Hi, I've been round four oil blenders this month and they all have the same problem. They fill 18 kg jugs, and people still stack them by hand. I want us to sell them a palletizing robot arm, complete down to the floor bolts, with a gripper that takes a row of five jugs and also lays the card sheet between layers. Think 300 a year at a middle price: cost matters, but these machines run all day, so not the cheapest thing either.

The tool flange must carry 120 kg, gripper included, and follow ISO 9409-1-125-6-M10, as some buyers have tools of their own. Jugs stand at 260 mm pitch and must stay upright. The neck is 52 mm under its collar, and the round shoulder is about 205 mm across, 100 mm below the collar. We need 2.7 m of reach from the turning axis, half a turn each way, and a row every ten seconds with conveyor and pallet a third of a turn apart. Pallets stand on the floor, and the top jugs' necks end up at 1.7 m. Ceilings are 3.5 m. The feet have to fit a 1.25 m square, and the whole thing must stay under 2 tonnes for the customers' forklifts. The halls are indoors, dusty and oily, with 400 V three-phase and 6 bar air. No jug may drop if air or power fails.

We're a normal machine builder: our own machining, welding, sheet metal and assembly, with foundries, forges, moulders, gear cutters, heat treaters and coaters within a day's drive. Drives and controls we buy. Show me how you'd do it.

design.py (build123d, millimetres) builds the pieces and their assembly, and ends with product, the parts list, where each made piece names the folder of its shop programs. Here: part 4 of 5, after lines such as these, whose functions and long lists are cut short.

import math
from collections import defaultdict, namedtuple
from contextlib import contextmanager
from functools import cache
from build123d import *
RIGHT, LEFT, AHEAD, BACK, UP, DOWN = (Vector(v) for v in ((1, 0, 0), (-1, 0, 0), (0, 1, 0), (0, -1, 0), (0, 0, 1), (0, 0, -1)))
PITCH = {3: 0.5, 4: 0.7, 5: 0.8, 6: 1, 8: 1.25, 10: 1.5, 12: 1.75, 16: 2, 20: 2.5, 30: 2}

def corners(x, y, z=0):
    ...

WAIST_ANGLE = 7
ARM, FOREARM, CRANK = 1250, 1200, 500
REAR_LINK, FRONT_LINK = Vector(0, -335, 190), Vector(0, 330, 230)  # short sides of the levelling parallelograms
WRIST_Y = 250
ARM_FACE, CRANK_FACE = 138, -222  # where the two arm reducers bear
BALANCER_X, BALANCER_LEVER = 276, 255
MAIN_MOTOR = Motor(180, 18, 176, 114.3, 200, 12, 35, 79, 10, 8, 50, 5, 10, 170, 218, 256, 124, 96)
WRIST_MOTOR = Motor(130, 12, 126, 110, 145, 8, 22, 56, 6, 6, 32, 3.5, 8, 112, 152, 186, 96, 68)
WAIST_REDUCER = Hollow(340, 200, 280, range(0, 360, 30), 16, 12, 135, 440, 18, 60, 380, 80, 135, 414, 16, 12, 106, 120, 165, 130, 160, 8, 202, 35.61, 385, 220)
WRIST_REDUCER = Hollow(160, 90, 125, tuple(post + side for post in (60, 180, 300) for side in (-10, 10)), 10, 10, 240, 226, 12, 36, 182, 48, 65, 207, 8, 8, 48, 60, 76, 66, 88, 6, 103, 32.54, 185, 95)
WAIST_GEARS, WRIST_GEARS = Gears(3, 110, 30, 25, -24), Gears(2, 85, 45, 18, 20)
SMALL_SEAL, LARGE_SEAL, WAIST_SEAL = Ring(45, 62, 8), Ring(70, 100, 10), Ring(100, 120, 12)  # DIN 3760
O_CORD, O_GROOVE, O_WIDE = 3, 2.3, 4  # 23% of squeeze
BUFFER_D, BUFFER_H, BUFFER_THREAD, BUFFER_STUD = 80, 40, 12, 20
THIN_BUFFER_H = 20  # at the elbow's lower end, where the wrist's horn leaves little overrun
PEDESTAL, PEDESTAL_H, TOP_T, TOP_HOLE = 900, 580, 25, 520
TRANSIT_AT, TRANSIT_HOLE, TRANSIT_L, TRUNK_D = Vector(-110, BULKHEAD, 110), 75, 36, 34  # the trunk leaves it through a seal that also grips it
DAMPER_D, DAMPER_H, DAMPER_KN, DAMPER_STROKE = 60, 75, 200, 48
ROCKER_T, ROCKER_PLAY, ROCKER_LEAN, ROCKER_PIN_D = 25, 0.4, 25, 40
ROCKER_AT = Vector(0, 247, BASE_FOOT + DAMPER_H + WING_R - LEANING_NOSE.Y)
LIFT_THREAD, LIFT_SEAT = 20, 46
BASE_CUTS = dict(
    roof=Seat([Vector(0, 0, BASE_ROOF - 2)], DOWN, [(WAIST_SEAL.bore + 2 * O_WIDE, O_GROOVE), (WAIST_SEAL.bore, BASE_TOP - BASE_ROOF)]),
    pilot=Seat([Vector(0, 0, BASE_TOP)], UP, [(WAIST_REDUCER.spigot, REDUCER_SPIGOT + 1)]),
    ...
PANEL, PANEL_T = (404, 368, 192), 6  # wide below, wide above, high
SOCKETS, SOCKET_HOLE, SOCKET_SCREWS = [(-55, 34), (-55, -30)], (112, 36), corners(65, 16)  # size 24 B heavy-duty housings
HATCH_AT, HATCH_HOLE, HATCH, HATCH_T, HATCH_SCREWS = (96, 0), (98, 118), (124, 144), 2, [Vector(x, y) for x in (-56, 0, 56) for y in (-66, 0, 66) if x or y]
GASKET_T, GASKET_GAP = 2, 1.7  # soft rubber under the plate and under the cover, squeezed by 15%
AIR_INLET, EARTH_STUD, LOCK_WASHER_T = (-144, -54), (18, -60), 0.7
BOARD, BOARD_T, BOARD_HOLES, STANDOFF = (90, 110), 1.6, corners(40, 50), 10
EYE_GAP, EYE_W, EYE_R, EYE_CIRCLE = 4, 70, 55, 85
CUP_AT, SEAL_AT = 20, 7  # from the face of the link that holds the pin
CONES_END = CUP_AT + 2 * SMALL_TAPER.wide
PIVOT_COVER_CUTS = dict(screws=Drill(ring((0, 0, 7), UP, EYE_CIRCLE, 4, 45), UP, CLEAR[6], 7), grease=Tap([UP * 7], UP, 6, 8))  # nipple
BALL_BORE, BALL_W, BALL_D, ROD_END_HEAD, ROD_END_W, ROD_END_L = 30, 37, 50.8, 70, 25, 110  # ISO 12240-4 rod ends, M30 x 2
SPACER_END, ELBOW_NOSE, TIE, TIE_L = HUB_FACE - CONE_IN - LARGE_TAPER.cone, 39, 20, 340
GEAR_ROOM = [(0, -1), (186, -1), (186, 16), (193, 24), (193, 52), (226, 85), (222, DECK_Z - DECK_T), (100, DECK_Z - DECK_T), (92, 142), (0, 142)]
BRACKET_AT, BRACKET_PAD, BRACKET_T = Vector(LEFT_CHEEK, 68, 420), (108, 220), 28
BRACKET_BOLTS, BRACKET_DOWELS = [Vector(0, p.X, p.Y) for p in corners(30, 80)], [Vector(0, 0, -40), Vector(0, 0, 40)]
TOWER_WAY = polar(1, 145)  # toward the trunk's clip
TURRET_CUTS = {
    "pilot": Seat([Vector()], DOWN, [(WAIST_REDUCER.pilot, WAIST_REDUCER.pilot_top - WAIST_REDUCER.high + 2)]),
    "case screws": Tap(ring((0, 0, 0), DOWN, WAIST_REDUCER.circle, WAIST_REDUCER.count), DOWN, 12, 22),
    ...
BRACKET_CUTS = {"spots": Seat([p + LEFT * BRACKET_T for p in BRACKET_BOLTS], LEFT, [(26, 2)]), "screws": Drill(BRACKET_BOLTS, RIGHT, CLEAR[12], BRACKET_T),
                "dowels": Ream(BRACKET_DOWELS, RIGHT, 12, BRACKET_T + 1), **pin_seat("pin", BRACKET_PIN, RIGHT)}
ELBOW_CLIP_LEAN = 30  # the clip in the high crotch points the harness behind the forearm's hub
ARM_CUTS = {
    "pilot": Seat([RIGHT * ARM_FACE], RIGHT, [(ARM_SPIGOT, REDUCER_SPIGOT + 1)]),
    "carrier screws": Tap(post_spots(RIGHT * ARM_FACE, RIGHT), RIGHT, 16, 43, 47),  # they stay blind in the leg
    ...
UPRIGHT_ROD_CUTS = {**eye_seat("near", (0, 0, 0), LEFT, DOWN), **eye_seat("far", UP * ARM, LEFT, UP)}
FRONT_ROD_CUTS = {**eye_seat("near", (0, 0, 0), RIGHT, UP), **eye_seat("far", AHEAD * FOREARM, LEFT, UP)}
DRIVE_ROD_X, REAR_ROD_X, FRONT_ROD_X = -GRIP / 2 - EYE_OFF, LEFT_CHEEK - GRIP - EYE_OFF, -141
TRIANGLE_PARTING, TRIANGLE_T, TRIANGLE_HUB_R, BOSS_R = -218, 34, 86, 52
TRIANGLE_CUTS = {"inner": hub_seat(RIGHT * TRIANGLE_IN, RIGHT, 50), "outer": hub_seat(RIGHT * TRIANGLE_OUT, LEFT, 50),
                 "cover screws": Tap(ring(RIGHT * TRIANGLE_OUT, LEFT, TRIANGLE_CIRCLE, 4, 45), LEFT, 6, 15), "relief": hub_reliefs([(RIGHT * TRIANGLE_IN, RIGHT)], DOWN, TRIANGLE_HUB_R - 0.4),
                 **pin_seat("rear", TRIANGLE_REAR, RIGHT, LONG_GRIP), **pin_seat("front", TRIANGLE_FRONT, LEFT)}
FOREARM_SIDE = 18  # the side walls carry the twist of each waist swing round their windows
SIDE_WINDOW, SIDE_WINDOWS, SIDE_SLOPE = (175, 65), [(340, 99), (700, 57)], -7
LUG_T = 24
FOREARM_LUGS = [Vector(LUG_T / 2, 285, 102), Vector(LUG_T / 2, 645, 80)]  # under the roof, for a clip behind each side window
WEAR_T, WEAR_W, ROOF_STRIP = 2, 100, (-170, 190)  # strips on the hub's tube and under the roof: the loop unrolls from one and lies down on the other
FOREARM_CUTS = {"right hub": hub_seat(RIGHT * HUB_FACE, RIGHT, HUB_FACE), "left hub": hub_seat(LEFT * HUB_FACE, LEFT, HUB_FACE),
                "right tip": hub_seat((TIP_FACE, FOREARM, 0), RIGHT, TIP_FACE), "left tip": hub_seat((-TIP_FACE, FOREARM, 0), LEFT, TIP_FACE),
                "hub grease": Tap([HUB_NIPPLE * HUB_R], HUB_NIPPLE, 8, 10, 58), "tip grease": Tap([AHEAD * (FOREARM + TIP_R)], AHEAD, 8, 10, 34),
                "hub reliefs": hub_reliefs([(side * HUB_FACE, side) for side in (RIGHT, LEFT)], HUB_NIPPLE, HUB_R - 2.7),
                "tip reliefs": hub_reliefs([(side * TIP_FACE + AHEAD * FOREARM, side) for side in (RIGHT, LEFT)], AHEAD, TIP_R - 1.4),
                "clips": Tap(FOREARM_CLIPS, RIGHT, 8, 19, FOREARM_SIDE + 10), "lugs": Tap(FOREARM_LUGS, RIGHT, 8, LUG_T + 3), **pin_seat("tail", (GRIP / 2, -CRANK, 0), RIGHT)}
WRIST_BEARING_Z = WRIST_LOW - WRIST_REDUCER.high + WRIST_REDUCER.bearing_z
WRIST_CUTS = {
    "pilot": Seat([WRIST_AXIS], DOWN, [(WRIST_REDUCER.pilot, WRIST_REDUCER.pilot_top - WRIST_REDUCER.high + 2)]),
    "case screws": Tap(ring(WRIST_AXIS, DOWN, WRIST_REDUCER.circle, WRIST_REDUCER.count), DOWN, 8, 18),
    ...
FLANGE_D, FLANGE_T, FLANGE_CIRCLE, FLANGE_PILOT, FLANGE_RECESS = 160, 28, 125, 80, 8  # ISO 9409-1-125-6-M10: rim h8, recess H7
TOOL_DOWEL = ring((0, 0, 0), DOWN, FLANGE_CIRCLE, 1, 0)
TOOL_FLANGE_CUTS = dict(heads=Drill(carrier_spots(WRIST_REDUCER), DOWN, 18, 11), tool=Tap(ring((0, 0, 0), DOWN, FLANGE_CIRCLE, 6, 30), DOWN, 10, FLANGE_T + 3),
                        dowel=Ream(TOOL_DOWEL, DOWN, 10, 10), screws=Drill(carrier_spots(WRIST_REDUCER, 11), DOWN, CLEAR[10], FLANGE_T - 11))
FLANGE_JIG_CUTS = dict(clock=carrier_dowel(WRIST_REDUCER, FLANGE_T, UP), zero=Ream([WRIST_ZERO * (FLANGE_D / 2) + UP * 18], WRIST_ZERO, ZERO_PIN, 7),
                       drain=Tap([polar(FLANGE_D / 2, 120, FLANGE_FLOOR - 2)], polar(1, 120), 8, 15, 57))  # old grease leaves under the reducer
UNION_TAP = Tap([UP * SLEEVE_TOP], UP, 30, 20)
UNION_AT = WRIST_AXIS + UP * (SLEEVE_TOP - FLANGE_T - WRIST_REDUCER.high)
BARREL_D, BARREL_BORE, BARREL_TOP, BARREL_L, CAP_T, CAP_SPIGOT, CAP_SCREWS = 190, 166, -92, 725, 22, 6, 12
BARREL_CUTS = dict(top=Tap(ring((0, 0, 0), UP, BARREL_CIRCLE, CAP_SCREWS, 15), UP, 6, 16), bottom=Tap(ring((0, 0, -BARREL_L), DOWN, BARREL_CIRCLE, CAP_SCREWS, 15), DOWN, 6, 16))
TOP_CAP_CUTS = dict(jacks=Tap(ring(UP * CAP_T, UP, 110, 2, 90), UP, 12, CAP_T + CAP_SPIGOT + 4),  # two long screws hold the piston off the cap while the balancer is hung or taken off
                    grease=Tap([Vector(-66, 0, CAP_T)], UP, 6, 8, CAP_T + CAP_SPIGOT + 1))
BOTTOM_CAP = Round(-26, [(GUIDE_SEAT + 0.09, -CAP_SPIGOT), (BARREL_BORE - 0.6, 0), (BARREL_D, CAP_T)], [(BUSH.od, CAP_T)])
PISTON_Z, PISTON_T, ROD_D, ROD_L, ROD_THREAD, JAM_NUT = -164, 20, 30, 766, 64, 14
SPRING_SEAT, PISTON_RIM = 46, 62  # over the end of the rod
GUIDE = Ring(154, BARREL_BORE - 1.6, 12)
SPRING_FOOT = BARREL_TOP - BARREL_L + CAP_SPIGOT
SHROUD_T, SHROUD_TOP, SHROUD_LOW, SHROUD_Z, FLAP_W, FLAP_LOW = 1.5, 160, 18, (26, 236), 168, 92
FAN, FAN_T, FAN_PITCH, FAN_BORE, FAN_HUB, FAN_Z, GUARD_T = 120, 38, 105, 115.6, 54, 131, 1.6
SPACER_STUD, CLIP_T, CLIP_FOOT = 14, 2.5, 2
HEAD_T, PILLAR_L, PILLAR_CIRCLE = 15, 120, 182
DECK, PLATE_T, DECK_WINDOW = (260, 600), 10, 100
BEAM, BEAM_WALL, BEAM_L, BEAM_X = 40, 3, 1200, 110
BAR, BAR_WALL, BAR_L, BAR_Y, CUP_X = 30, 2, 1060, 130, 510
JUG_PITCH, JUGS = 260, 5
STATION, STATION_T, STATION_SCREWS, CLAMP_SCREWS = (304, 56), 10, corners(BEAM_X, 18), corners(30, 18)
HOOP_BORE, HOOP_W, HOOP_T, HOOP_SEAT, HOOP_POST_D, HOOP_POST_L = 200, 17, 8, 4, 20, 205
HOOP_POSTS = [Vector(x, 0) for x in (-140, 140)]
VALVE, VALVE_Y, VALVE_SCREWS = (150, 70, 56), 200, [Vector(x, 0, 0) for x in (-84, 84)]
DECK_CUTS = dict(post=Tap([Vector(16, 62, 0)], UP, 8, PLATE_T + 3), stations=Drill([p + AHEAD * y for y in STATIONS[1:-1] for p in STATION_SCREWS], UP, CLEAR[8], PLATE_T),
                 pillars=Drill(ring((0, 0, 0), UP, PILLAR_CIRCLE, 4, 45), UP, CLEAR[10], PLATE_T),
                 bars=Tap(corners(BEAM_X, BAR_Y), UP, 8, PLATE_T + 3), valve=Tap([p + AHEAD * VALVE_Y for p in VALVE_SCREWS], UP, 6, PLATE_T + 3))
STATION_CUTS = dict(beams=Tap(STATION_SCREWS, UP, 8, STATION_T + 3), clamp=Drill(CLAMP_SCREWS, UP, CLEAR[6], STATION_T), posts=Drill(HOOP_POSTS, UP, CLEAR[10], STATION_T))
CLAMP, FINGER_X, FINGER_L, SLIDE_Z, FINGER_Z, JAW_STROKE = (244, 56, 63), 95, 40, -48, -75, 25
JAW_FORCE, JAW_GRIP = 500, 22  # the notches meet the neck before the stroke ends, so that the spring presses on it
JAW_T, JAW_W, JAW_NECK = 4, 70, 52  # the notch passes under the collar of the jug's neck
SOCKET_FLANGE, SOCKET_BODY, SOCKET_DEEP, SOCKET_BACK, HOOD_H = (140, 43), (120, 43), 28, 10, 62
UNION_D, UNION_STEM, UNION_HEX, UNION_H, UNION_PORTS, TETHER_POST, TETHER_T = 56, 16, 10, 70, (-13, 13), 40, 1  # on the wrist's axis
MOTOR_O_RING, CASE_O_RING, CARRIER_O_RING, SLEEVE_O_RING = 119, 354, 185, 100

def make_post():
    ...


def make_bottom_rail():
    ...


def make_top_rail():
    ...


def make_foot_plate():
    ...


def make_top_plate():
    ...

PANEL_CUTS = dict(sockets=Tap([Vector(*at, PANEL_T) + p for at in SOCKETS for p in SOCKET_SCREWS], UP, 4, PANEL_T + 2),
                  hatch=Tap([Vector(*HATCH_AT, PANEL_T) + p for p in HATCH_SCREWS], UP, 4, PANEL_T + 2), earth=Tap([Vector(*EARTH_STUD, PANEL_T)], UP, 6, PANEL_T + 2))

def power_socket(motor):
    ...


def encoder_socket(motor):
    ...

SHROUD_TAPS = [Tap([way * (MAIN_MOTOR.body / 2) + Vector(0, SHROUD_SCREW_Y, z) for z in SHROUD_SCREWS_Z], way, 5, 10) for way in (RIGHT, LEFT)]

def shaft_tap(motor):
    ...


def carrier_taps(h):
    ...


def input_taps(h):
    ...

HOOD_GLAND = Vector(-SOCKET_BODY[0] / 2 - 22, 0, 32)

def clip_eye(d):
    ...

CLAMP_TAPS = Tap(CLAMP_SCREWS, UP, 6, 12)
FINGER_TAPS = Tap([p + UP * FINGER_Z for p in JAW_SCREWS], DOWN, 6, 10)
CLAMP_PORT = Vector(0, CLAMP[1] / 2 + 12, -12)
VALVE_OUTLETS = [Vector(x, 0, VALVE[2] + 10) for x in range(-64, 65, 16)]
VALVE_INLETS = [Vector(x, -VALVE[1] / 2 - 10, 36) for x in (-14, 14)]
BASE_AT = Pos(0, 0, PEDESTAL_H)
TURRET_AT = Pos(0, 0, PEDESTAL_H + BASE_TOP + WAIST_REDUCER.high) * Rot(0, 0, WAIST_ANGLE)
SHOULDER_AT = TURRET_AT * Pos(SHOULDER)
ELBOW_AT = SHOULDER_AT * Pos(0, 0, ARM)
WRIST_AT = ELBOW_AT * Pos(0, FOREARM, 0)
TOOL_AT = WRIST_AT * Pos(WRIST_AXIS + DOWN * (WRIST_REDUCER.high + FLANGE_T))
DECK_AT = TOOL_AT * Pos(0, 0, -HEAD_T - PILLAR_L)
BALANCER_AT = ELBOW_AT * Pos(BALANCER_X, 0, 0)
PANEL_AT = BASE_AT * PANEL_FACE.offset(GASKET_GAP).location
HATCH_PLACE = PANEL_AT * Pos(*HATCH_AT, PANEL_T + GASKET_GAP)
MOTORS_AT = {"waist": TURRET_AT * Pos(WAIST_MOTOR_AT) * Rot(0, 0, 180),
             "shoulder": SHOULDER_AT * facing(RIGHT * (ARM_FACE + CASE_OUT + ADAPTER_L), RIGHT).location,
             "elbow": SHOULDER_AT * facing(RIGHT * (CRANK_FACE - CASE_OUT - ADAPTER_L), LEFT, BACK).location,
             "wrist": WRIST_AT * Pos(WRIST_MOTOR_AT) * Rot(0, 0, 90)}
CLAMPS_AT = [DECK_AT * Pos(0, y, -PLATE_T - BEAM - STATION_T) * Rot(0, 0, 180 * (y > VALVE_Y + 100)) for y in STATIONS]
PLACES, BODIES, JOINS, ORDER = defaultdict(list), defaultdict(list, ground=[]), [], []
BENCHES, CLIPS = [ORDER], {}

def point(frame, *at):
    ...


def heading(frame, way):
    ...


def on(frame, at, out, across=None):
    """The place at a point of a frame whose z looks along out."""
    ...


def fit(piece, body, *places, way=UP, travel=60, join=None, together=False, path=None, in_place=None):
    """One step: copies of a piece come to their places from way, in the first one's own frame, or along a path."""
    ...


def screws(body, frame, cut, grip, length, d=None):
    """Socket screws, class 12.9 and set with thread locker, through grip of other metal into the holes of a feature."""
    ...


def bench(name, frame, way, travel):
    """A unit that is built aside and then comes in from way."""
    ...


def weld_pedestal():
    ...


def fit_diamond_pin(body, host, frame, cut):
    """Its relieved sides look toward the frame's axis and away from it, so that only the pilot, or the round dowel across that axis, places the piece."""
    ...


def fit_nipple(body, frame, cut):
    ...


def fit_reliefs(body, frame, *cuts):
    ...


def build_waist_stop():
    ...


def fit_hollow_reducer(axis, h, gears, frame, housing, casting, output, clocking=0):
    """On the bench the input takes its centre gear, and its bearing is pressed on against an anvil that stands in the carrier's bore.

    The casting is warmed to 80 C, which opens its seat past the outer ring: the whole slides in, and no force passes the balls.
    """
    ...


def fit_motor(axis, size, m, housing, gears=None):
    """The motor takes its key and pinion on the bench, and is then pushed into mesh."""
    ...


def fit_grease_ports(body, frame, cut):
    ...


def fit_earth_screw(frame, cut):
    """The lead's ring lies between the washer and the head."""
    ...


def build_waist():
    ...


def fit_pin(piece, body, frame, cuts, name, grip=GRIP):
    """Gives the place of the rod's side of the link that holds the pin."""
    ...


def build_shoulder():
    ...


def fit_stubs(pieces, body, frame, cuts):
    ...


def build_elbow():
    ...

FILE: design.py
def build_wrist():
    with bench("wrist", WRIST_AT, AHEAD, 180):
        fit("Wrist housing", "wrist", WRIST_AT)
        fit("Small seal", "wrist", on(WRIST_AT, (0, WRIST_Y, WRIST_BEARING_Z + 12 + SMALL_SEAL.wide), DOWN), travel=100, join=("Wrist housing-1", "press"))
        fit_hollow_reducer("wrist", WRIST_REDUCER, WRIST_GEARS, TOOL_AT * Pos(0, 0, FLANGE_T), "wrist", "Wrist housing-1", "tool")
        with bench("flange", TOOL_AT, DOWN, 170):
            fit("Tool flange", "tool", TOOL_AT)
            fit("Wrist sleeve", "tool", TOOL_AT, way=DOWN, travel=170, join=("Tool flange-1", "press"))
            fit("Diamond pin 10x20", "tool", on(TOOL_AT, TOOL_DOWEL[0] + UP * 9.5, DOWN, TOOL_DOWEL[0]), travel=20, join=("Tool flange-1", "press"))
            fit_diamond_pin("tool", "Tool flange-1", TOOL_AT, FLANGE_JIG_CUTS["clock"])
            screws("tool", TOOL_AT, FLANGE_JIG_CUTS["drain"], 0, 12)
        screws("tool", TOOL_AT, TOOL_FLANGE_CUTS["screws"], 0, 30, 10)
        fit_grease_ports("wrist", WRIST_AT, WRIST_CUTS["grease"])
        fit(f"Spacer {TETHER_POST}", "wrist", WRIST_AT * Pos(WRIST_CUTS["tether"].spots[0]))
        fit("Union rotor", "tool", WRIST_AT * Pos(UNION_AT))
        fit("Union stator", "wrist", WRIST_AT * Pos(UNION_AT), together=True)
        screws("wrist", WRIST_AT, WRIST_CUTS["tether"], TETHER_POST + TETHER_T, 16)
        fit_motor("wrist", "Wrist", WRIST_MOTOR, "wrist", WRIST_GEARS)
    fit_stubs(("Wrist stub", "Wrist stub"), "wrist", WRIST_AT, WRIST_CUTS)


def close_pivots(rod, body, *pins):
    """Each eye takes its seal and two taper bearings face to face; the washer clamps the cones, and the cover, on sealant, preloads the sliding cups through a shim."""
    for holder, pin, at in pins:
        fit("Small seal", body, at * Pos(0, 0, SEAL_AT), travel=70, join=(rod, "press"))
        for place, way in ((at * Pos(0, 0, CUP_AT), UP), (on(at, UP * CONES_END, DOWN), DOWN)):
            fit("Small cup", body, place, way=way)
            fit("Small cone", holder, place, join=(pin, "press"), together=True)
        fit("End washer", holder, at * Pos(0, 0, CONES_END), travel=25)
        fit("Screw M10x25", holder, at * Pos(0, 0, CONES_END + 6), travel=35)
        fit("Shim ring", body, at * Pos(0, 0, CONES_END), travel=25)
        cover = at * Pos(0, 0, EYE_GAP + EYE_W)
        fit("Pivot cover", body, cover, travel=25)
        screws(body, cover, PIVOT_COVER_CUTS["screws"], 0, 20, 6)
        fit_nipple(body, cover, PIVOT_COVER_CUTS["grease"])

def build_linkage(crank_pin, tail_pin, rear_pin):
    bracket = TURRET_AT * Pos(BRACKET_AT)
    for name, at in zip(("Dowel 12x30", "Diamond pin 12x30"), BRACKET_DOWELS):
        fit(name, "turret", on(bracket, at + RIGHT * 14.5, LEFT, UP), join=("Turret-1", "press"))
    with bench("bracket", bracket, LEFT, 40):
        fit("Levelling bracket", "turret", bracket)
        bracket_pin = fit_pin("Link pin", "turret", bracket, BRACKET_CUTS, "pin")
    screws("turret", TURRET_AT, TURRET_CUTS["bracket screws"], BRACKET_T - 2, 50)
    close_pivots(fit("Drive rod", "drive rod", SHOULDER_AT * Pos(DRIVE_ROD_X, -CRANK), way=LEFT), "drive rod", crank_pin, tail_pin)
    close_pivots(fit("Rear levelling rod", "rear rod", SHOULDER_AT * Pos(REAR_LINK + RIGHT * REAR_ROD_X), way=LEFT), "rear rod", bracket_pin, rear_pin)
    rod = fit("Front levelling rod", "front rod", ELBOW_AT * Pos(FRONT_LINK + RIGHT * FRONT_ROD_X), travel=130)  # its pins follow, from opposite sides
    close_pivots(rod, "front rod", fit_pin("Link pin", "triangle", ELBOW_AT, TRIANGLE_CUTS, "front"), fit_pin("Link pin", "wrist", WRIST_AT, WRIST_CUTS, "pin"))
    for piece, body, cuts in (("Drive rod", "drive rod", UPRIGHT_ROD_CUTS), ("Rear levelling rod", "rear rod", UPRIGHT_ROD_CUTS), ("Front levelling rod", "front rod", FRONT_ROD_CUTS)):
        fit_reliefs(body, PLACES[piece][0], cuts["near relief"], cuts["far relief"])


def build_balancer():
    fit_pin("Lug pin", "turret", TURRET_AT, TURRET_CUTS, "lug", 0)
    top, bottom = BALANCER_AT * Pos(0, 0, BARREL_TOP), on(BALANCER_AT, UP * (BARREL_TOP - BARREL_L), DOWN)
    piston, eye = BALANCER_AT * Pos(0, 0, PISTON_Z), on(BALANCER_AT, UP * (BALANCER_LEVER - ARM), DOWN)
    with bench("balancer", BALANCER_AT, RIGHT, 80):
        fit("Bottom cap", "barrel", bottom)
        fit("Rod bush", "barrel", bottom * Pos(0, 0, BOTTOM_CAP.start), way=DOWN, join=("Bottom cap-1", "press"))
        fit("Spring guide", "barrel", BALANCER_AT * Pos(0, 0, SPRING_FOOT), join=("Bottom cap-1", "press"))
        fit("Balancer barrel", "barrel", top)
        screws("barrel", top, BARREL_CUTS["bottom"], CAP_T, 35)
        for spring in ("Outer spring", "Inner spring"):
            fit(spring, "barrel", BALANCER_AT * Pos(0, 0, SPRING_FOOT), travel=BARREL_L)
        with bench("piston", BALANCER_AT, UP, ROD_L + 90):
            fit("Balancer rod", "piston", piston)
            fit("Balancer piston", "piston", piston)
            fit("Piston ring", "piston", piston * Pos(0, 0, PISTON_RIM - GUIDE.wide), join=("Balancer piston-1", "press"))
            fit("Screw M16x50", "piston", piston * Pos(0, 0, PISTON_T))
        fit("Jam nut M30", "piston", eye * Pos(0, 0, -ROD_END_L - JAM_NUT), travel=70)
        fit("Lower rod end", "piston", eye)
        fit("Lower ball", "turret", eye, together=True)
        fit("Top cap", "barrel", top)
        screws("barrel", top, BARREL_CUTS["top"], CAP_T, 35)
        screws("barrel", top, TOP_CAP_CUTS["jacks"], 0, 20)  # plugs
        fit_nipple("barrel", top, TOP_CAP_CUTS["grease"])
        with bench("hanger", BALANCER_AT, UP, 60):
            fit("Upper rod end", "barrel", BALANCER_AT)
            fit("Upper ball", "lower arm", BALANCER_AT, together=True)
            fit("Jam nut M30", "barrel", top * Pos(0, 0, CAP_T), way=DOWN, travel=70)
    for body, ball in (("lower arm", BALANCER_AT), ("turret", eye)):
        fit("End washer", body, on(ball, RIGHT * (BALL_W / 2), RIGHT))
        fit("Screw M10x25", body, on(ball, RIGHT * (BALL_W / 2 + 6), RIGHT))


def fit_shroud(axis):
    at = MOTORS_AT[axis]
    fan = on(at, (0, SHROUD_TOP - SHROUD_T - FAN_T, FAN_Z), AHEAD)
    with bench(f"{axis} shroud", at, AHEAD, 70):
        fit("Fan shroud", "turret", at)
        fit("Fan frame", "turret", fan, way=DOWN, travel=130)
        fit("Fan rotor", "turret", fan, together=True)
        for side in (fan * Pos(0, 0, FAN_T + SHROUD_T), on(fan, (0, 0, 0), DOWN)):
            fit("Fan guard", "turret", side, travel=110)
            fit("Fan screw", "turret", *[side * Pos(p) for p in corners(FAN_PITCH / 2, FAN_PITCH / 2, GUARD_T)], travel=110)
    for taps in SHROUD_TAPS:
        screws("turret", at, taps, SHROUD_T, 10)


def build_gripper():
    with bench("gripper head", TOOL_AT, DOWN, 40):
        fit("Gripper head", "tool", TOOL_AT)
        fit("Gripper pillar", "tool", *[DECK_AT * Pos(at) for at in DECK_CUTS["pillars"].spots], way=DOWN)
        fit("Screw M10x35", "tool", *[TOOL_AT * Pos(at) for at in DECK_CUTS["pillars"].spots])
    screws("tool", TOOL_AT, TOOL_FLANGE_CUTS["tool"], HEAD_T, 35)
    under = -PLATE_T - BEAM
    with bench("gripper", TOOL_AT, DOWN, 100):
        fit("Gripper deck", "tool", DECK_AT)
        fit("Gripper beam", "tool", *[DECK_AT * Pos(x, 0, under + BEAM / 2) for x in (-BEAM_X, BEAM_X)], way=DOWN)
        fit("Crush sleeve", "tool", *[on(DECK_AT, at, DOWN) for at in corners(BEAM_X, BAR_Y, -PLATE_T - BEAM_WALL)])
        fit("Outrigger", "tool", *[DECK_AT * Pos(0, y, under - BAR / 2) for y in (-BAR_Y, BAR_Y)], way=DOWN)
        fit("Screw M8x80", "tool", *[on(DECK_AT, at, DOWN) for at in corners(BEAM_X, BAR_Y, under - BAR)], travel=85)
        for k, clamp in enumerate(CLAMPS_AT, 1):
            plate, fingers = clamp * Pos(0, 0, STATION_T), {f"jaw {k}{side}": clamp * Rot(0, 0, turn) * Pos(FINGER_X, 0) for side, turn in (("a", 0), ("b", 180))}
            with bench(f"clamp {k}", clamp, DOWN, 60):
                fit("Clamp body", "tool", clamp)
                for body, finger in fingers.items():
                    fit("Clamp finger", body, finger, together=True)
                for body, finger in fingers.items():
                    fit("Neck jaw", body, finger * Pos(0, 0, FINGER_Z), way=DOWN)
                    screws(body, finger, FINGER_TAPS, JAW_T, 12)
                fit("Station plate", "tool", plate)
                screws("tool", clamp, CLAMP_TAPS, STATION_T, 20)
                hoop = clamp * Pos(0, 0, -HOOP_POST_L - HOOP_T)
                fit("Hoop post", "tool", *[hoop * Pos(at + UP * HOOP_T) for at in HOOP_POSTS], way=DOWN)
                screws("tool", plate, STATION_CUTS["posts"], 0, 25, 10)
                fit("Jug hoop", "tool", hoop, way=DOWN)
                fit("Screw M8x20", "tool", *[on(hoop, at, DOWN) for at in HOOP_POSTS], travel=25)
            screws("tool", plate, STATION_CUTS["beams"], *((BEAM_WALL, 12) if k in (1, JUGS) else (BEAM + PLATE_T, 60)))
        cups = [DECK_AT * Pos(at) for at in corners(CUP_X, BAR_Y, under - BAR)]
        fit("Suction cup", "tool", *cups, way=DOWN, travel=70)
        fit("Nut M12", "tool", *[cup * Pos(0, 0, BAR) for cup in cups])
        fit("Valve terminal", "tool", DECK_AT * Pos(0, VALVE_Y))
        screws("tool", DECK_AT, DECK_CUTS["valve"], 6, 16)
    fit("Screw M10x30", "tool", *[on(DECK_AT, at + DOWN * PLATE_T, DOWN) for at in DECK_CUTS["pillars"].spots], travel=35)


def fit_clip(name, d, body, frame, cut, along, spot=0, spacer=0, behind=None, moves=()):
    """A clip closes round the harness, on a cast boss or on a spacer; under the arm, the parts come in from behind, and inside a link by the moves that lead out of it."""
    place = on(frame, cut.spots[spot], cut.out, along)
    path = behind and [[max(46, 2 * d) * v for v in heading(frame, cut.out)], [600 * v for v in heading(frame, behind)]]
    way_out = [[round(v * move.length, 3) for v in heading(frame, move)] for move in moves]
    if spacer:
        fit(f"Spacer {spacer}", body, place, travel=18, path=path or way_out)
    place *= Pos(0, 0, spacer)
    CLIPS[name] = {"by": fit(f"Cable clip {d}", body, place, travel=20, path=way_out), "at": point(place, clip_eye(d)), "along": heading(place, RIGHT)}
    fit("Screw M8x16", body, place * Pos(0, 0, CLIP_FOOT), travel=20, path=path)


def clip_harness():
    transit = on(BASE_AT, TRANSIT_AT, BACK)
    CLIPS["base"] = hold(transit, DOWN * (TRANSIT_L / 2), UP, by=fit("Transit seal", "ground", transit, travel=TRANSIT_L + 10, join=("Base-1", "press")))
    fit_clip("under spur", 19, "turret", TURRET_AT, TURRET_CUTS["posts"], AHEAD.rotate(Axis.Z, 35), 2, behind=(-0.15, -1, 0))
    fit_clip("shoulder", 23, "turret", TURRET_AT, TURRET_CUTS["posts"], BACK.rotate(Axis.Z, 8), 0, 80, behind=(0.1, -1, 0))
    fit_clip("turret", TRUNK_D, "turret", TURRET_AT, TURRET_CUTS["trunk"], DOWN.rotate(Axis((0, 0, 0), TOWER_WAY), 40), spacer=25, behind=(-0.8, -1, 0))
    fit_clip("deck", 19, "turret", TURRET_AT, TURRET_CUTS["posts"], LEFT, 1, behind=(0, -1, 0))
    fit_clip("right cheek", 19, "turret", TURRET_AT, TURRET_CUTS["clip"], BACK)
    for spot, (inside, outside) in enumerate((("low arm", "forearm"), ("high arm", "forearm tip"))):
        fit_clip(inside, 23, "lower arm", SHOULDER_AT, ARM_CUTS["clips"], UP, spot)
        fit_clip(outside, 23, "forearm", ELBOW_AT, FOREARM_CUTS["clips"], AHEAD.rotate(Axis.X, SIDE_SLOPE), spot)
    fit_clip("crotch", 23, "lower arm", SHOULDER_AT, ARM_CUTS["elbow clip"], UP.rotate(Axis.X, ELBOW_CLIP_LEAN), spacer=25, moves=[ARM_CUTS["elbow clip"].out * 220])
    for spot, name in enumerate(("elbow loop", "window")):
        to_window = Vector(LUG_T, *SIDE_WINDOWS[spot]) - FOREARM_LUGS[spot] + UP * 13
        fit_clip(name, 23, "forearm", ELBOW_AT, FOREARM_CUTS["lugs"], BACK.rotate(Axis.X, SIDE_SLOPE), spot, moves=[to_window, RIGHT * 200])
    fit_clip("wrist", 23, "wrist", WRIST_AT, WRIST_CUTS["post"], AHEAD.rotate(Axis.X, 15), spacer=40)
    fit_clip("gripper", 11, "tool", DECK_AT, DECK_CUTS["post"], AHEAD, spacer=40)


def close_base():
    sockets = [PANEL_AT * Pos(*at, PANEL_T) for at in SOCKETS]
    squeezed = Pos(0, 0, -(GASKET_GAP + GASKET_T) / 2)
    fit("Plate gasket", "ground", PANEL_AT * squeezed)
    with bench("connector plate", PANEL_AT, UP, 60):
        fit("Connector plate", "ground", PANEL_AT)
        fit("Panel socket", "ground", *sockets)
        screws("ground", PANEL_AT, PANEL_CUTS["sockets"], 4, 8)
        fit("Air regulator", "ground", PANEL_AT * Pos(*AIR_INLET, PANEL_T))
        fit("Nut M12", "ground", on(PANEL_AT, (*AIR_INLET, 0), DOWN))
        fit_earth_screw(PANEL_AT, PANEL_CUTS["earth"])
    screws("ground", BASE_AT, BASE_CUTS["panel"], GASKET_GAP + PANEL_T, 20)
    fit("Cover gasket", "ground", HATCH_PLACE * squeezed)
    board = on(HATCH_PLACE, DOWN * STANDOFF, DOWN)
    with bench("battery cover", PANEL_AT, UP, 60):
        fit("Battery cover", "ground", HATCH_PLACE)
        fit("Standoff", "ground", *[on(HATCH_PLACE, at, DOWN) for at in BOARD_HOLES])
        fit("Screw M3x6", "ground", *[HATCH_PLACE * Pos(at + UP * HATCH_T) for at in BOARD_HOLES])
        fit("Encoder board", "ground", board)
        fit("Screw M3x6", "ground", *[board * Pos(at + UP * BOARD_T) for at in BOARD_HOLES])
    screws("ground", PANEL_AT, PANEL_CUTS["hatch"], GASKET_GAP + HATCH_T, 10)
    for k, socket in enumerate(sockets, 1):
        fit("Plug hood", "ground", socket * Pos(0, 0, SOCKET_DEEP), join=(f"Panel socket-{k}", "snap"))


def lay_out():
    weld_pedestal()
    build_waist_stop()
    build_waist()
    crank_pin = build_shoulder()
    tail_pin, rear_pin = build_elbow()
    build_wrist()
    build_linkage(crank_pin, tail_pin, rear_pin)
    build_balancer()
    for axis in ("waist", "shoulder", "elbow"):
        fit_shroud(axis)
    build_gripper()
    clip_harness()
    close_base()


# ================================================================ wiring
LINK_NETS = ["+24V", "GND", *(f"SD{n}{side}" for n in range(1, 5) for side in "+-"), "SCREEN"]
LINK_COLOURS = ["red", "black", "white", "brown", "green", "yellow", "grey", "pink", "blue", "violet", "clear"]
ENCODER_COLOURS = ["red 0.5 mm2", "black 0.5 mm2", "pink", "grey", "blue", "violet", "clear"]  # the last is the screen's drain wire
MODULE = 14.7  # the power socket has six crimp modules: four poles of 40 A for each motor, and one of 16 A for each two brakes
M23_PINS = (1, 2, 6, 3, 4, 5)  # of U, V, W, PE, brake + and brake - in the standard 6-pole M23 power insert, whose third place is the leading earth contact
CUT_LENGTHS = {  # the free length that ends at each plug or hold
    "24 V": 325, "air": 325, "power 1": 321, "power 2": 324, "power 3": 330, "power 4": 342, "board": 540, "line 1": 130, "line 2": 130, "line 3": 130, "line 4": 135, "link": 440,
    "turret": 1760, "J1": 129, "motor 1": 147, "encoder 1": 220, "fan 1": 400, "right cheek": 530, "J2": 270, "motor 2": 185, "encoder 2": 290, "fan 2": 510,
    "under spur": 275, "deck": 225, "J3": 400, "motor 3": 175, "encoder 3": 305, "fan 3": 525,
    "shoulder": 210, "low arm": 915, "high arm": 320, "crotch": 322, "elbow loop": 665, "window": 362, "forearm": 278, "forearm tip": 125, "wrist": 370, "J4": 130, "motor 4": 115, "encoder 4": 175,
    "union": 305, "union plug": 140, "union air": 180, "rotor": 280, "valve plug": 59, "valve air": 100,
    "clamp 1": 1165, "clamp 2": 590, "clamp 3": 670, "clamp 4": 440, "clamp 5": 435,
    "cup 1 tie": 360, "cup 1": 265, "cup 2 tie": 360, "cup 2": 265, "cup 3 tie": 515, "cup 3": 265, "cup 4 tie": 515, "cup 4": 265,
    "air supply tie": 740, "air supply": 725, "earth": 840, "base earth": 870, "power line": 1300, "signal line": 1390}


def encoder_nets(n):
    return ["+5V", "GND", "VBAT", "GND", f"SD{n}+", f"SD{n}-", "SCREEN"]


def end(copy, by, frame, at, out, row=None, angled=None, **more):
    ways = {word: heading(frame, way) for word, way in (("out", out), ("row", row), ("exit", angled)) if way is not None}
    return {**({"on": copy} if copy else {}), "by": by, "at": point(frame, at), **ways, **more}


def hold(frame, at, along, **how):
    return {**how, "at": point(frame, at), "along": heading(frame, along)}


def run(start, finish, *points, cover=None):
    via = [start, CUT_LENGTHS.get(finish, 0), *points, finish]
    return {"via": via, "cover": cover} if cover else via


def led(frame, *spots):
    return [point(frame, at) for at in spots]


def hose(name, colour, d, first, last, points, tie=None):
    """One air line; its hold, if it has one, comes before its last point."""
    runs = [run("from", name + " tie", *points[:-1]), run(name + " tie", name, points[-1])] if tie else [run("from", name, *points)]
    return {"name": name.capitalize() + " hose", "ends": {"from": first, name: last}, "holds": {name + " tie": tie} if tie else {}, "runs": runs,
            "cables": [{"kind": f"{colour} PU hose", "d": d, "from": "from", "to": name}]}


def power_end(n):
    """One motor's contacts in the power socket; its screen is clamped to the frame beside them."""
    back, pair, side = PANEL_T - SOCKET_BACK, SOCKETS[0][0] + (-1.5, 1.5)[n > 2] * MODULE, (1, -1)[n % 2]
    x, y = pair + side * MODULE, SOCKETS[0][1]
    spots = [(x, y + 8 * k - 12, back) for k in range(4)] + [(pair + side * 3, y + k, back) for k in (-4, 4)]
    return end("Panel socket-1", "ferrule", PANEL_AT, (x, y, back), DOWN, pins={str(k): point(PANEL_AT, at) for k, at in enumerate(spots, 1)}, amps=40, mm2=6)


def valve_cable(start, finish, first=1):
    cores = [[net, str(first + k), pin, colour, amps] for k, (net, pin, colour, amps) in enumerate((("L+", "1", "brown", 0.25), ("L-", "3", "blue", 0.25), ("C/Q", "4", "black", 0.05)))]
    return {"kind": "3x0.25 screened robot cable", "d": 4.8, "from": start, "to": finish, "cores": cores}


def trunk():
    """From the connector plate, in a loop that hangs into the pedestal, up the waist's axis to every motor, fan and the rotary union where the castings hide it."""
    ends = {"24 V": end("Panel socket-2", "ferrule", PANEL_AT, (SOCKETS[1][0] - 26, SOCKETS[1][1], PANEL_T - SOCKET_BACK), DOWN, RIGHT, pitch=4.2),
            "air": end("Air regulator-1", "fitting", PANEL_AT, (*AIR_INLET, PANEL_T - 20), DOWN),
            **{name: end("Union stator-1", by, WRIST_AT, UNION_AT + Vector(0, y, UNION_H + 10), UP) for name, by, y in zip(("union plug", "union air"), ("M12 4", "fitting"), UNION_PORTS)}}
    holds = {**{name: clip for name, clip in CLIPS.items() if name != "gripper"}, "board": hold(BASE_AT, (110, -335, 105), (0.4, 1, 0)), "union": hold(WRIST_AT, (80, 215, 200), (-1, 0.4, 0))}
    runs = [run("base", "24 V", cover="ties"), run("base", "air"),
            run("base", "board", *led(BASE_AT, (-95, -300, 70), (-30, -315, 40), (30, -255, 45), (110, -245, 80)), cover="ties"),  # slack to lay the battery cover aside, plugged in
            run("base", "turret", *led(BASE_AT, (-120, -95, 20), (-150, -115, -300), (-80, -62, -440), (0, 0, -320), (0, 0, -50), (0, 0, 180)), *led(TURRET_AT, (4, -10, 170)), cover="sleeve"),
            run("turret", "J1", cover="braid"),
            run("turret", "right cheek", *led(TURRET_AT, (95, 52, 335), (175, 55, 345), (236, 110, 305), (218, 210, 225)), cover="braid"),
            run("right cheek", "J2", *led(TURRET_AT, (245, 395, 200), (330, 400, 225)), cover="braid"),
            run("turret", "under spur", *led(TURRET_AT, (85, 65, 290), (105, 130, 230)), cover="braid"), run("under spur", "deck", cover="braid"),
            run("deck", "J3", *led(TURRET_AT, (-256, 210, 203), (-350, 250, 205), (-420, 320, 235)), cover="braid"),
            run("turret", "shoulder", cover="conduit 17"),
            run("shoulder", "low arm", *led(SHOULDER_AT, (40, -60, -165), (45, 15, -70), (42, 20, 80), (42, -10, 220)), cover="conduit 17"),
            run("low arm", "high arm", cover="conduit 17"),
            run("high arm", "crotch", *led(ELBOW_AT, (18, 0, -270)), cover="conduit 17"),
            run("crotch", "elbow loop", *led(ELBOW_AT, (14, -80, -40), (16, -85, 70), (18, -20, 145), (21, 70, 158), (24, 180, 112)), cover="conduit 17"),
            run("elbow loop", "window", cover="conduit 17"),
            run("window", "forearm", *led(ELBOW_AT, (62, 730, 50), (92, 810, 44)), cover="conduit 17"),
            run("forearm", "forearm tip", cover="conduit 17"),
            run("forearm tip", "wrist", *led(WRIST_AT, (150, -70, 5), (172, 30, -15)), cover="conduit 17"),
            run("wrist", "J4", cover="braid"),
            run("wrist", "union", *led(WRIST_AT, (172, 195, 60), (150, 195, 165)), cover="braid"), run("union", "union plug"), run("union", "union air")]
    cables = [{"kind": "blue PU hose", "d": 6, "from": "air", "to": "union air"}, valve_cable("24 V", "union plug", 7)]
    for n, (axis, at) in enumerate(MOTORS_AT.items(), 1):
        m, size, k, mm2, d, amps = (WRIST_MOTOR, "Wrist", 1, 0.75, 7.6, 4) if axis == "wrist" else (MAIN_MOTOR, "Main", n, 4, 12.5, 17)
        ends[f"power {n}"] = power_end(n)
        ends[f"motor {n}"] = end(f"{size} motor brake-{k}", "M23 6", at, power_socket(m), BACK, angled=RIGHT if axis == "waist" else DOWN, fitted_in_place=axis == "elbow")  # that one is threaded through the cheek first
        ends[f"encoder {n}"] = end(f"{size} motor encoder-{k}", "M12 8", at, encoder_socket(m), BACK, angled=LEFT if axis == "wrist" else RIGHT)
        ends[f"line {n}"] = {"board": "Encoder board-1", "ref": f"J{n + 1}", "keyed": "numbered sleeves"}
        holds[f"J{n}"] = hold(at, *{"waist": ((118, -125, 108), UP), "shoulder": ((45, -200, 20), (-0.2, 0.4, 1)), "wrist": ((-70, -100, 45), (0.6, -0.5, 0.6))}.get(axis, ((0, -200, 20), (0, 0.4, 1))))
        runs += [run("base", f"power {n}"), run(f"J{n}", f"motor {n}"), run("board", f"line {n}"),
                 run(f"J{n}", f"encoder {n}", point(at, encoder_socket(m) + Vector({"waist": 115, "wrist": -70}.get(axis, 70), -45, -40)))]
        cores = [(f"U{n}", "brown", amps), (f"V{n}", "black", amps), (f"W{n}", "grey", amps), ("PE", "green-yellow", 0), (f"BRAKE{n}+", "red 0.5 mm2", 1), (f"BRAKE{n}-", "white 0.5 mm2", 1)]
        cables += [{"kind": f"4x{mm2} + 2x0.5 screened robot cable 600 V", "d": d, "from": f"power {n}", "to": f"motor {n}",
                    "cores": [[net, str(pin), str(M23_PINS[pin - 1]), colour, load] for pin, (net, colour, load) in enumerate(cores, 1)]},
                   {"kind": "5x0.14 + 2x0.5 screened robot cable, twisted pairs", "d": 5.8, "from": f"line {n}", "to": f"encoder {n}",
                    "cores": [[net, str(pin), str(pin), colour, 0.15 * (pin < 3)] for pin, (net, colour) in enumerate(zip(encoder_nets(n), ENCODER_COLOURS), 1)]}]
        if axis != "wrist":
            ends[f"fan {n}"] = end(f"Fan frame-{n}", "JST XH 2", at, (45, SHROUD_TOP - FAN_T + 1, FAN_Z + FAN / 2), UP, RIGHT)
            runs.append(run(f"J{n}", f"fan {n}", *led(at, (115 if axis == "waist" else 80, -105, 185), (78, -50, 236), (78, 40, 240), (66, 95, 240))))
            cables.append({"kind": "2x0.25 robot cable 600 V", "d": 4, "from": "24 V", "to": f"fan {n}", "cores": [["FAN+", str(2 * n - 1), "1", "red", 0.28], ["FAN-", str(2 * n), "2", "black", 0.28]]})
    return {"name": "Trunk", "after": "@gripper", "ends": ends, "holds": holds, "runs": runs, "cables": cables}


def gripper_feed():
    """From the union's rotor down the wrist's sleeve: all of it turns with the tool, so nothing twists. Its plug is wired on after threading."""
    ends = {"rotor": end("Union rotor-1", "lead", WRIST_AT, UNION_AT + DOWN * UNION_STEM, DOWN),
            **{name: end("Valve terminal-1", by, DECK_AT, at + AHEAD * VALVE_Y, BACK, fitted_in_place=True) for name, by, at in zip(("valve plug", "valve air"), ("M12 4", "fitting"), VALVE_INLETS)}}
    return {"name": "Gripper feed", "after": "@gripper", "ends": ends, "holds": {"gripper": CLIPS["gripper"]},
            "runs": [run("gripper", "rotor", *led(DECK_AT, (0, 0, 110)), cover="braid"), run("gripper", "valve plug"), run("gripper", "valve air")],
            "cables": [{"kind": "blue PU hose", "d": 6, "from": "rotor", "to": "valve air"}, valve_cable("rotor", "valve plug")]}


def floor_lines():
    """The cabinet's two cables, the earth leads of plate and base and the air supply go down inside the pedestal."""
    world, lines = Location(), []
    for k, (name, kind, d) in enumerate((("power line", "12x4 + 12x1 screened cable", 24), ("signal line", "20x0.5 screened cable, twisted pairs", 16))):
        x = 36 * k
        hood = end(f"Panel socket-{k + 1}", "heavy-duty 24", PLACES["Plug hood"][k], HOOD_GLAND, LEFT, drawn=f"Plug hood-{k + 1}", keyed="coding pins")
        lines.append({"name": name.capitalize(), "ends": {"hood": hood, name: end(None, "open", world, (x - 150, 180, d / 2 + 1), BACK)},
                      "runs": [run("hood", name, [x - 260, -545, 620 - x], [x - 150, -525, 400], [x - 40, -430, 235], [x - 90, -150, 50])],
                      "cables": [{"kind": kind, "d": d, "from": "hood", "to": name}]})
    lines.append({"name": "Earth lead", "ends": {"stud": end("Earth screw-2", "ring M6", PANEL_AT, (*EARTH_STUD, PANEL_T + LOCK_WASHER_T), BACK, UP), "earth": end(None, "open", world, (0, -100, 4), BACK)},
                  "runs": [run("stud", "earth", [40, -490, 480], [50, -420, 220])], "wires": [["PE", "stud.1", "earth.1", "6 mm2 green-yellow"]]})
    lines.append({"name": "Base earth lead", "ends": {"stud": end("Earth screw-1", "ring M6", BASE_AT, BASE_CUTS["earth"].spots[0] + DOWN * LOCK_WASHER_T, RIGHT, DOWN),
                                                      "base earth": end(None, "open", world, (90, 230, 4), BACK)},
                  "runs": [run("stud", "base earth", [75, 95, 690], [85, 100, 200])], "wires": [["PE", "stud.1", "base earth.1", "6 mm2 green-yellow"]]})
    return lines + [hose("air supply", "yellow", 10, end("Air regulator-1", "fitting", PLACES["Air regulator"][0], (-70, 0, 47), UP), end(None, "open", world, (-270, 50, 6), BACK),
                         [[-300, -660, 570], [-440, -690, 467], [-490, -540, 380], [-270, -370, 280]], hold(world, (-372, -PEDESTAL / 2 - 5, 360), RIGHT, by="tape", on="Post-3"))]


def gripper_hoses():
    def outlet(k):
        return end("Valve terminal-1", "fitting", DECK_AT, VALVE_OUTLETS[k] + AHEAD * VALVE_Y, UP)

    ways = [(2, [(-48, 265, 120), (-72, 365, 35), (-72, 290, -28), (-65, 0, -35), (-45, -280, -35), (0, -410, -68)]), (6, [(60, 150, 125), (112, 20, 75), (50, -115, 25), (10, -160, -50)]),
            (3, [(-25, 270, 130), (-50, 370, 40), (-45, 300, -30), (-20, 200, -55), (0, 130, -95)]), (5, [(25, 280, 125), (40, 385, 15), (15, 355, -65)]), (4, [(0, 280, 135), (0, 400, -20)])]
    lines = [hose(f"clamp {n}", "purple", 6, outlet(k), end(f"Clamp body-{n}", "fitting", CLAMPS_AT[n - 1], CLAMP_PORT, AHEAD), led(DECK_AT, *spots)) for n, (k, spots) in enumerate(ways, 1)]
    for n, (k, side) in enumerate(zip((8, 0, 1, 7), corners(1, 1)), 1):
        x, y = side.X, side.Y * BAR_Y
        tie = hold(DECK_AT, (x * (CUP_X - 210), y, 3 - PLATE_T - BEAM), RIGHT, tie=f"Outrigger-{1 + (y > 0)}")
        lines.append(hose(f"cup {n}", "purple", 6, outlet(k), end(f"Suction cup-{n}", "fitting", PLACES["Suction cup"][n - 1], UP * (BAR + 34), UP),
                          led(DECK_AT, (x * 120, 150 + y / 3, 115), (x * 195, 0.8 * y + 30, 10), (x * (CUP_X - 45), y, 30)), tie))
    return lines


def harnesses():
    socket = end("Panel socket-2", "ferrule", PANEL_AT, (SOCKETS[1][0] + 26, SOCKETS[1][1], PANEL_T - SOCKET_BACK), DOWN, RIGHT, pitch=4.2)  # its last contact is the earthed frame's
    link = {"name": "Board link", "after": "@connector plate", "ends": {"socket": socket, "link": {"board": "Encoder board-1", "ref": "J1"}},
            "runs": [run("socket", "link", *led(PANEL_AT, (-25, -55, -140), (30, -65, -200), (85, -55, -140)))],
            "cables": [{"kind": "11x0.25 screened cable, twisted pairs", "d": 7.6, "from": "socket", "to": "link",
                        "cores": [[net, str(pin), str(pin), colour, 0.16 * (pin < 3)] for pin, (net, colour) in enumerate(zip(LINK_NETS, LINK_COLOURS), 1)]}]}
    return [trunk(), gripper_feed(), link, *floor_lines(), *gripper_hoses()]


# ================================================================ the product
YELLOW, BLACK = "#f0d414 paint", "#17181a paint"
MADE = [
    ("mild steel S235", "grey paint", ["Foot plate"]),
    ("mild steel S235", BLACK, ["Post", "Bottom rail", "Top rail", "Top plate"]),
    ("cast iron", YELLOW, ["Base", "Motor adapter"]),
    ("ductile iron", YELLOW, ["Turret", "Levelling bracket", "Crank", "Elbow triangle", "Drive rod", "Rear levelling rod", "Front levelling rod"]),
    ("aluminium A356", YELLOW, ["Lower arm", "Forearm", "Wrist housing"]),
    ("alloy steel 42CrMo4", "blackened steel", ["Link pin", "Long link pin", "Lug pin", "Balancer stub", "Triangle stub", "Wrist stub", "Rocker pin"]),
    ("wear steel 450 HB", BLACK, ["Stop rocker"]),
    ("steel DC01", "blackened steel", ["Clamp ring", "Stub shim"]),
    ("steel C45", "blackened steel", ["End washer", "Triangle washer", "Elbow spacer", "Tool flange", "Waist sleeve", "Wrist sleeve", "Balancer piston"]),
    ("aluminium 6061-T6", YELLOW, ["Pivot cover", "Triangle cover"]),
    ("case-hardening steel 16MnCr5", "ground steel", ["Waist gear", "Waist pinion", "Wrist gear", "Wrist pinion"]),
    ("structural steel S355", BLACK, ["Balancer barrel", "Top cap", "Bottom cap"]),
    ("steel C45", "chrome", ["Balancer rod"]),
    ("spring steel", "blackened steel", ["Outer spring", "Inner spring"]),
    ("steel DC01", "#c8163a paint", ["Fan shroud"]),
    ("steel DC01", "dark grey paint", ["Battery cover"]),
    ("mild steel S235", "dark grey paint", ["Connector plate"]),
    ("phosphor bronze", "bronze", ["Piston ring"]),
    ("acetal (POM)", "black plastic", ["Sleeve liner", "Sleeve mouth", "Spring guide"]),
    ("rubber NBR", "black rubber", ["Plate gasket", "Cover gasket"]),
    ("FR4", "green", ["Encoder board"]),
    ("aluminium 6061-T6", "aluminium", ["Gripper head", "Gripper pillar", "Gripper deck", "Gripper beam", "Outrigger", "Station plate", "Hoop post", "Jug hoop"]),
    ("stainless steel 304", "stainless steel", ["Neck jaw", "Crush sleeve"]),
]


def tapped(*cuts):
    return [{"male": False, "d": c.d, "pitch": PITCH[c.d], "from": list(at), "to": list(at - c.out * c.depth)} for c in cuts for at in c.spots]


def thread(male, d, start, end):
    return [{"male": male, "d": d, "pitch": PITCH[d], "from": [0, 0, start], "to": [0, 0, end]}]


def unit(name, material, *parts):
    """The parts of one bought unit: piece, finish, grams, and threads if it has any."""
    return {piece: {"bought": name, "material": material, "finish": finish, "grams": grams, **({"threads": threads[0]} if threads else {})} for piece, finish, grams, *threads in parts}

def servo(size, m, name, grams, *threads):
    return unit(name, "steel", (f"{size} motor stator", "#38393c paint", 0.58 * grams, *threads), (f"{size} motor rotor", "ground steel", 0.27 * grams, tapped(shaft_tap(m))),
                (f"{size} motor brake", "#38393c paint", 0.13 * grams), (f"{size} motor encoder", BLACK if m == MAIN_MOTOR else "#8c1420 paint", 0.02 * grams))


def pieces():
    steel = "bearing steel 100Cr6"
    o_rings = {"Motor": MOTOR_O_RING, "Case": CASE_O_RING, "Carrier": CARRIER_O_RING, "Sleeve": SLEEVE_O_RING, "Waist case": WAIST_REDUCER.case_ring,
               "Waist carrier": WAIST_REDUCER.carrier_ring, "Wrist case": WRIST_REDUCER.case_ring, "Wrist carrier": WRIST_REDUCER.carrier_ring}
    return {
        **{name: {"folder": name.lower().replace(" ", "_"), "material": material, "finish": finish} for material, finish, names in MADE for name in names},
        **{name: {"bought": name.replace("Screw", "ISO4762"), "finish": YELLOW if name == "Screw M12x60" else "blackened steel"} for name in PLACES if name.startswith("Screw")},
        "Earth screw": {"bought": "ISO4762 M6x10"}, "Fan screw": {"bought": "TAPPING 5.5x13"}, "Nut M12": {"bought": "ISO4032 M12"},
        "Washer M20": {"bought": "ISO7089 M20"},
        "Dowel 12x30": {"bought": "ISO2338 12x30"},
        **{f"{name} O-ring": {"bought": f"ORING {bore}x{O_CORD}", "material": "rubber NBR", "finish": "black rubber"} for name, bore in o_rings.items()},
        **unit("diamond locating pin 12 x 30, hardened and ground, shank p6, relieved head e7", "steel", ("Diamond pin 12x30", "ground steel", 20)),
        **unit("diamond locating pin 10 x 20, hardened and ground, shank p6, relieved head e7", "steel", ("Diamond pin 10x20", "ground steel", 9)),
        **unit("shim ring 55 x 68 x 1, steel, DIN 988", "steel", ("Shim ring", "bright steel", 10)),
        **unit(f"long socket head cap screw M{TIE} x {TIE_L}, class 12.9", "steel", ("Tie screw", "blackened steel", 910, thread(True, TIE, -TIE_L, 52 - TIE_L))),
        **unit("bonded floor anchor M16 x 190 with nut and washer", "steel", ("Floor anchor", "zinc steel", 135)),
        **unit("serrated lock washer DIN 6798 A 6.4", "steel", ("Earth lock washer", "zinc steel", 0.4)),
        **unit("shaft end washer 8.4 x 30 x 3", "steel", ("Large washer M8", "blackened steel", 15)),
        **unit("thin hexagon nut M30 x 2", "steel", ("Jam nut M30", "zinc steel", 115, thread(False, 30, 0, JAM_NUT))),
        **unit("brass board pillar M3 x 10, tapped through", "brass", ("Standoff", "brass", 1.7, thread(False, 3, 0, STANDOFF))),
        **servo("Main", MAIN_MOTOR, "AC servo motor, 180 flange, 400 V 5.5 kW at 1500 rpm, 3000 at most, 17 A, 35 N m, 88 N m peak, shaft seal, 24 V brake, absolute encoder", 30000, tapped(*SHROUD_TAPS)),
        **servo("Wrist", WRIST_MOTOR, "AC servo motor, 130 flange, 400 V 1.3 kW at 1500 rpm, 3000 at most, 4 A, 8.3 N m, 23 N m peak, shaft seal, 24 V brake, absolute encoder", 9000),
        **unit("parallel key DIN6885 A 10 x 8 x 50, steel C45", "steel C45", ("Main motor key", "bright steel", 30)),
        **unit("parallel key DIN6885 A 6 x 6 x 32, steel C45", "steel C45", ("Wrist motor key", "bright steel", 9)),
        **unit("hollow cycloidal reducer, 320C class, ratio 35.61, 3136 N m, with main bearings and lip seal", "steel", ("Waist reducer case", YELLOW, 28000),
               ("Waist reducer carrier", "ground steel", 51000, tapped(carrier_taps(WAIST_REDUCER))), ("Waist reducer input", "ground steel", 6000, tapped(input_taps(WAIST_REDUCER)))),
        **unit("hollow cycloidal reducer, 50C class, ratio 32.54, 490 N m, with main bearings and lip seal", "steel", ("Wrist reducer case", YELLOW, 4800),
               ("Wrist reducer carrier", "ground steel", 9000, tapped(carrier_taps(WRIST_REDUCER))), ("Wrist reducer input", "ground steel", 1200, tapped(input_taps(WRIST_REDUCER)))),
        **unit("cycloidal reducer, 450E class, ratio 154.8, 4410 N m, with main bearings, lip seal and input gear", "steel", ("Arm reducer case", YELLOW, 25000),
               ("Arm reducer carrier", "ground steel", 46000), ("Arm reducer input", "ground steel", 2000)),
        **unit("ball bearing 61840-2RS C3, 200 x 250 x 24, sealed on both sides and greased for life", steel, ("Crank bearing outer", "ground steel", 1100), ("Crank bearing inner", "ground steel", 1600)),
        **unit("ball bearing 61824 C3, 120 x 150 x 16", steel, ("Waist bearing outer", "ground steel", 260), ("Waist bearing inner", "ground steel", 390)),
        **unit("ball bearing 61812 C3, 60 x 78 x 10", steel, ("Wrist bearing outer", "ground steel", 45), ("Wrist bearing inner", "ground steel", 65)),
        **unit("ball bearing 6013-2RS, 65 x 100 x 18", steel, ("Pinion bearing outer", "ground steel", 180), ("Pinion bearing inner", "ground steel", 260)),
        **unit("taper roller bearing 32008, 40 x 68 x 19", steel, ("Small cup", "ground steel", 89), ("Small cone", "ground steel", 181)),
        **unit("taper roller bearing 30211, 55 x 100 x 22.75", steel, ("Large cup", "ground steel", 231), ("Large cone", "ground steel", 469)),
        **unit("rotary shaft seal 45 x 62 x 8, type A, nbr", "rubber", ("Small seal", "black rubber", 25)),
        **unit("rotary shaft seal 70 x 100 x 10, type A, nbr", "rubber", ("Large seal", "black rubber", 75)),
        **unit("rotary shaft seal 100 x 120 x 12, type A, nbr", "rubber", ("Waist seal", "black rubber", 90)),
        **unit("male rod end ISO 12240-4, maintenance-free, PTFE-lined, bore 30, M30 x 2", "steel", ("Upper rod end", "blackened steel", 793, thread(True, 30, -ROD_END_L, -44)), ("Upper ball", "chrome", 278)),
        **unit("female rod end ISO 12240-4, maintenance-free, PTFE-lined, bore 30, M30 x 2", "steel", ("Lower rod end", "zinc steel", 853, thread(False, 30, -ROD_END_L, -59)), ("Lower ball", "chrome", 278)),
        **unit("oiled bronze guide bush with collar, 30 x 38 x 30", "sintered bronze", ("Rod bush", "bronze", 100)),
        **unit("axial fan 120 x 120 x 38, 24 V, 185 m3/h, with a two-pin socket", "pbt, glass-filled", ("Fan frame", "black plastic", 180), ("Fan rotor", "grey plastic", 124)),
        **unit("wire finger guard for a 120 mm fan", "steel", ("Fan guard", "chrome", 45)),
        **unit("heavy-duty connector, size 24 B, bulkhead housing with flange seal, spring latches and modular insert, 500 V, IP65", "aluminium", ("Panel socket", "grey paint", 330)),
        **unit("heavy-duty hood plug, size 24 B, side entry, with modular insert and gland, 500 V", "aluminium", ("Plug hood", "grey paint", 420)),
        **unit("air filter regulator with gauge and M12 bulkhead stem, 10 bar", "aluminium", ("Air regulator", "#d8d2bc paint", 380, thread(True, 12, 0, -20))),
        **unit("straight cone grease nipple M6", "steel", ("Grease nipple", "zinc steel", 3, thread(True, 6, -5.5, 0))),
        **unit("straight cone grease nipple M8", "steel", ("Grease nipple M8", "zinc steel", 5, thread(True, 8, -5.5, 0))),
        **unit("polyurethane rubber stop buffer 80 x 40, 92 Shore A, between two steel plates, with M12 stud, 75 kN", "rubber", ("Stop buffer", "#e0b81c rubber", 430, thread(True, BUFFER_THREAD, -BUFFER_STUD, 0))),
        **unit(f"polyurethane rubber stop buffer {BUFFER_D} x {THIN_BUFFER_H}, 92 Shore A, between two steel plates, with M12 stud, 75 kN", "rubber",
               ("Thin stop buffer", "#e0b81c rubber", 320, thread(True, BUFFER_THREAD, -BUFFER_STUD, 0))),
        **unit(f"one-shot deformation damper {DAMPER_D} x {DAMPER_H} with hardened cap and M12 stud, {DAMPER_KN} kN over {DAMPER_STROKE} mm, {DAMPER_KN * DAMPER_STROKE} J", "steel",
               ("Stop damper", "zinc steel", 590, thread(True, BUFFER_THREAD, -BUFFER_STUD, 0))),
        **unit("grease relief valve M6, opens at 0.2 bar", "steel", ("Relief valve M6", "zinc steel", 3, thread(True, 6, -5.5, 0))),
        **unit("grease relief valve M8, opens at 0.2 bar", "steel", ("Relief valve M8", "zinc steel", 5, thread(True, 8, -5.5, 0))),
        **unit("threaded protection plug M20, yellow polyethylene", "HDPE", ("Thread plug", "#f0d414 plastic", 4, thread(True, LIFT_THREAD, -10, 0))),
        **unit("knurled compression limiter for M6, 8.5 x 10, zinc-plated steel", "steel", ("Limiter sleeve", "zinc steel", 2)),
        **unit(f"self-adhesive polyurethane rubber wear band {WEAR_W} x {WEAR_T}, 290 long", "rubber", ("Hub wear strip", "black rubber", 70)),
        **unit(f"self-adhesive polyurethane rubber wear band {WEAR_W} x {WEAR_T}, 360 long", "rubber", ("Roof wear strip", "black rubber", 87)),
        **unit(f"self-adhesive EPDM rubber edge band, U section for a wall of {FOREARM_SIDE}, 410 long", "rubber", ("Window trim", "black rubber", 36)),
        **unit(f"split multi-cable transit grommet for a {TRANSIT_HOLE} mm hole, 13 cables of 4 to 12.5 mm, with strain relief, NBR, IP65", "rubber NBR", ("Transit seal", "black rubber", 190)),
        **unit("rotary union with slip ring, one 6 mm air passage and four rings of 2 A, M30 x 2 rotor with leads and hose tail, M12 socket, tether", "aluminium",
               ("Union stator", "black paint", 330), ("Union rotor", "stainless steel", 320, thread(True, UNION_TAP.d, -UNION_STEM, 0))),
        **{f"Cable clip {d}": {"bought": f"rubber-lined cable clip {d} mm for an M8 screw", "material": "steel", "finish": "zinc steel", "grams": d} for d in (11, 19, 23, 34)},
        **{f"Spacer {long}": {"bought": f"steel hexagon spacer M8 x {long}, stud and tapped hole", "material": "steel", "finish": "zinc steel", "grams": 1.3 * long,
                              "threads": thread(True, 8, -SPACER_STUD, 0) + thread(False, 8, long, long - SPACER_STUD - 4)} for long in (25, 40, 80)},
        **unit(f"pneumatic gripper cylinder, two 32 mm pistons, two fingers coupled by a rack, 2 x 25 stroke, closed by spring with {JAW_FORCE} N", "aluminium",
               ("Clamp body", "aluminium", 1750, tapped(CLAMP_TAPS)), ("Clamp finger", "ground steel", 200, tapped(FINGER_TAPS))),
        **unit("bellows suction cup 50 mm on a sprung M12 stem", "steel", ("Suction cup", "zinc steel", 130, thread(True, 12, 0, BAR + 24))),
        **unit("valve terminal 24 V 6 W, IO-Link, five 3/2 valves, vacuum ejector and pressure switch", "aluminium", ("Valve terminal", "dark grey plastic", 950)),
    }


def hinge(name, carrier, moved, frame, at, axis, **more):
    return {"name": name, "type": "hinge", "on": carrier, "moves": moved, "at": point(frame, at), "axis": heading(frame, axis), **more}


def joints():
    zero = Vector()
    return [
        hinge("waist", "ground", "turret", TURRET_AT, zero, UP, range=[-180 - WAIST_ANGLE, 180 - WAIST_ANGLE]),
        hinge("stop rocker", "ground", "rocker", BASE_AT, ROCKER_AT, BACK, range=[0, 2 * ROCKER_LEAN]),
        # Shoulder and elbow share a limit: the controller keeps the two arms 22 to 158 degrees apart, and the gripper clear of the robot and the floor.
        # Dampers stand three degrees past both ends of the waist; buffers two to three past both ends of the shoulder, past the elbow's upper end, one past its lower end, and at 20 and 160 degrees between the arms
        hinge("shoulder", "turret", "lower arm", SHOULDER_AT, RIGHT * ARM_FACE, LEFT, range=[-45, 90], after={"elbow": -22.5}),
        hinge("elbow", "turret", "crank", SHOULDER_AT, RIGHT * CRANK_FACE, RIGHT, range=[-120, 15.5], after={"shoulder": 52}),
        hinge("forearm pivot", "lower arm", "forearm", ELBOW_AT, zero, RIGHT),
        hinge("wrist pivot", "forearm", "wrist", WRIST_AT, zero, RIGHT),
        hinge("wrist", "wrist", "tool", TOOL_AT, zero, UP, range=[-360, 360]),
        hinge("crank pin", "crank", "drive rod", SHOULDER_AT, (DRIVE_ROD_X, -CRANK, 0), RIGHT),
        hinge("triangle pivot", "lower arm", "triangle", ELBOW_AT, RIGHT * TRIANGLE_PARTING, RIGHT),
        hinge("bracket pin", "turret", "rear rod", SHOULDER_AT, REAR_LINK + RIGHT * REAR_ROD_X, RIGHT),
        hinge("triangle pin", "triangle", "front rod", ELBOW_AT, FRONT_LINK + RIGHT * FRONT_ROD_X, RIGHT),
        hinge("balancer pivot", "lower arm", "barrel", BALANCER_AT, zero, RIGHT),  # both ends of the balancer are ball joints that swing in one plane
        {"name": "balancer stroke", "type": "slide", "on": "barrel", "moves": "piston", "at": point(BALANCER_AT, 0, 0, PISTON_Z), "axis": [0, 0, -1]},
        hinge("waist gear", "turret", "waist gear", TURRET_AT, UP * GEAR_ROOM[-1][1], UP),
        hinge("wrist gear", "wrist", "wrist gear", WRIST_AT, (0, WRIST_Y, WRIST_BEARING_Z), UP),
        *[hinge(f"{axis} rotor", "wrist" if axis == "wrist" else "turret", f"{axis} rotor", at, zero, UP) for axis, at in MOTORS_AT.items()],
        *[{"name": f"jaw {k}{side}", "type": "slide", "on": "tool", "moves": f"jaw {k}{side}", "at": point(clamp, way * -FINGER_X + UP * SLIDE_Z), "axis": heading(clamp, way), "range": [0, JAW_STROKE]}
          for k, clamp in enumerate(CLAMPS_AT, 1) for side, way in (("a", LEFT), ("b", RIGHT))]]


def loop(first, second, frame, at):
    return {"between": [first, second], "at": point(frame, at), "axis": heading(frame, RIGHT)}


def jaws(stroke):
    return {f"jaw {k}a": stroke for k in range(1, JUGS + 1)}


if __name__ == "__main__":
    lay_out()
    assembly = Compound(children=[
        *[place * make_foot_plate() for place in PLACES["Foot plate"]],  # Foot plate
        *[place * make_post() for place in PLACES["Post"]],  # Post
        *[place * make_bottom_rail() for place in PLACES["Bottom rail"]],  # Bottom rail
        *[place * make_top_rail() for place in PLACES["Top rail"]],  # Top rail
        *[place * make_top_plate() for place in PLACES["Top plate"]],  # Top plate
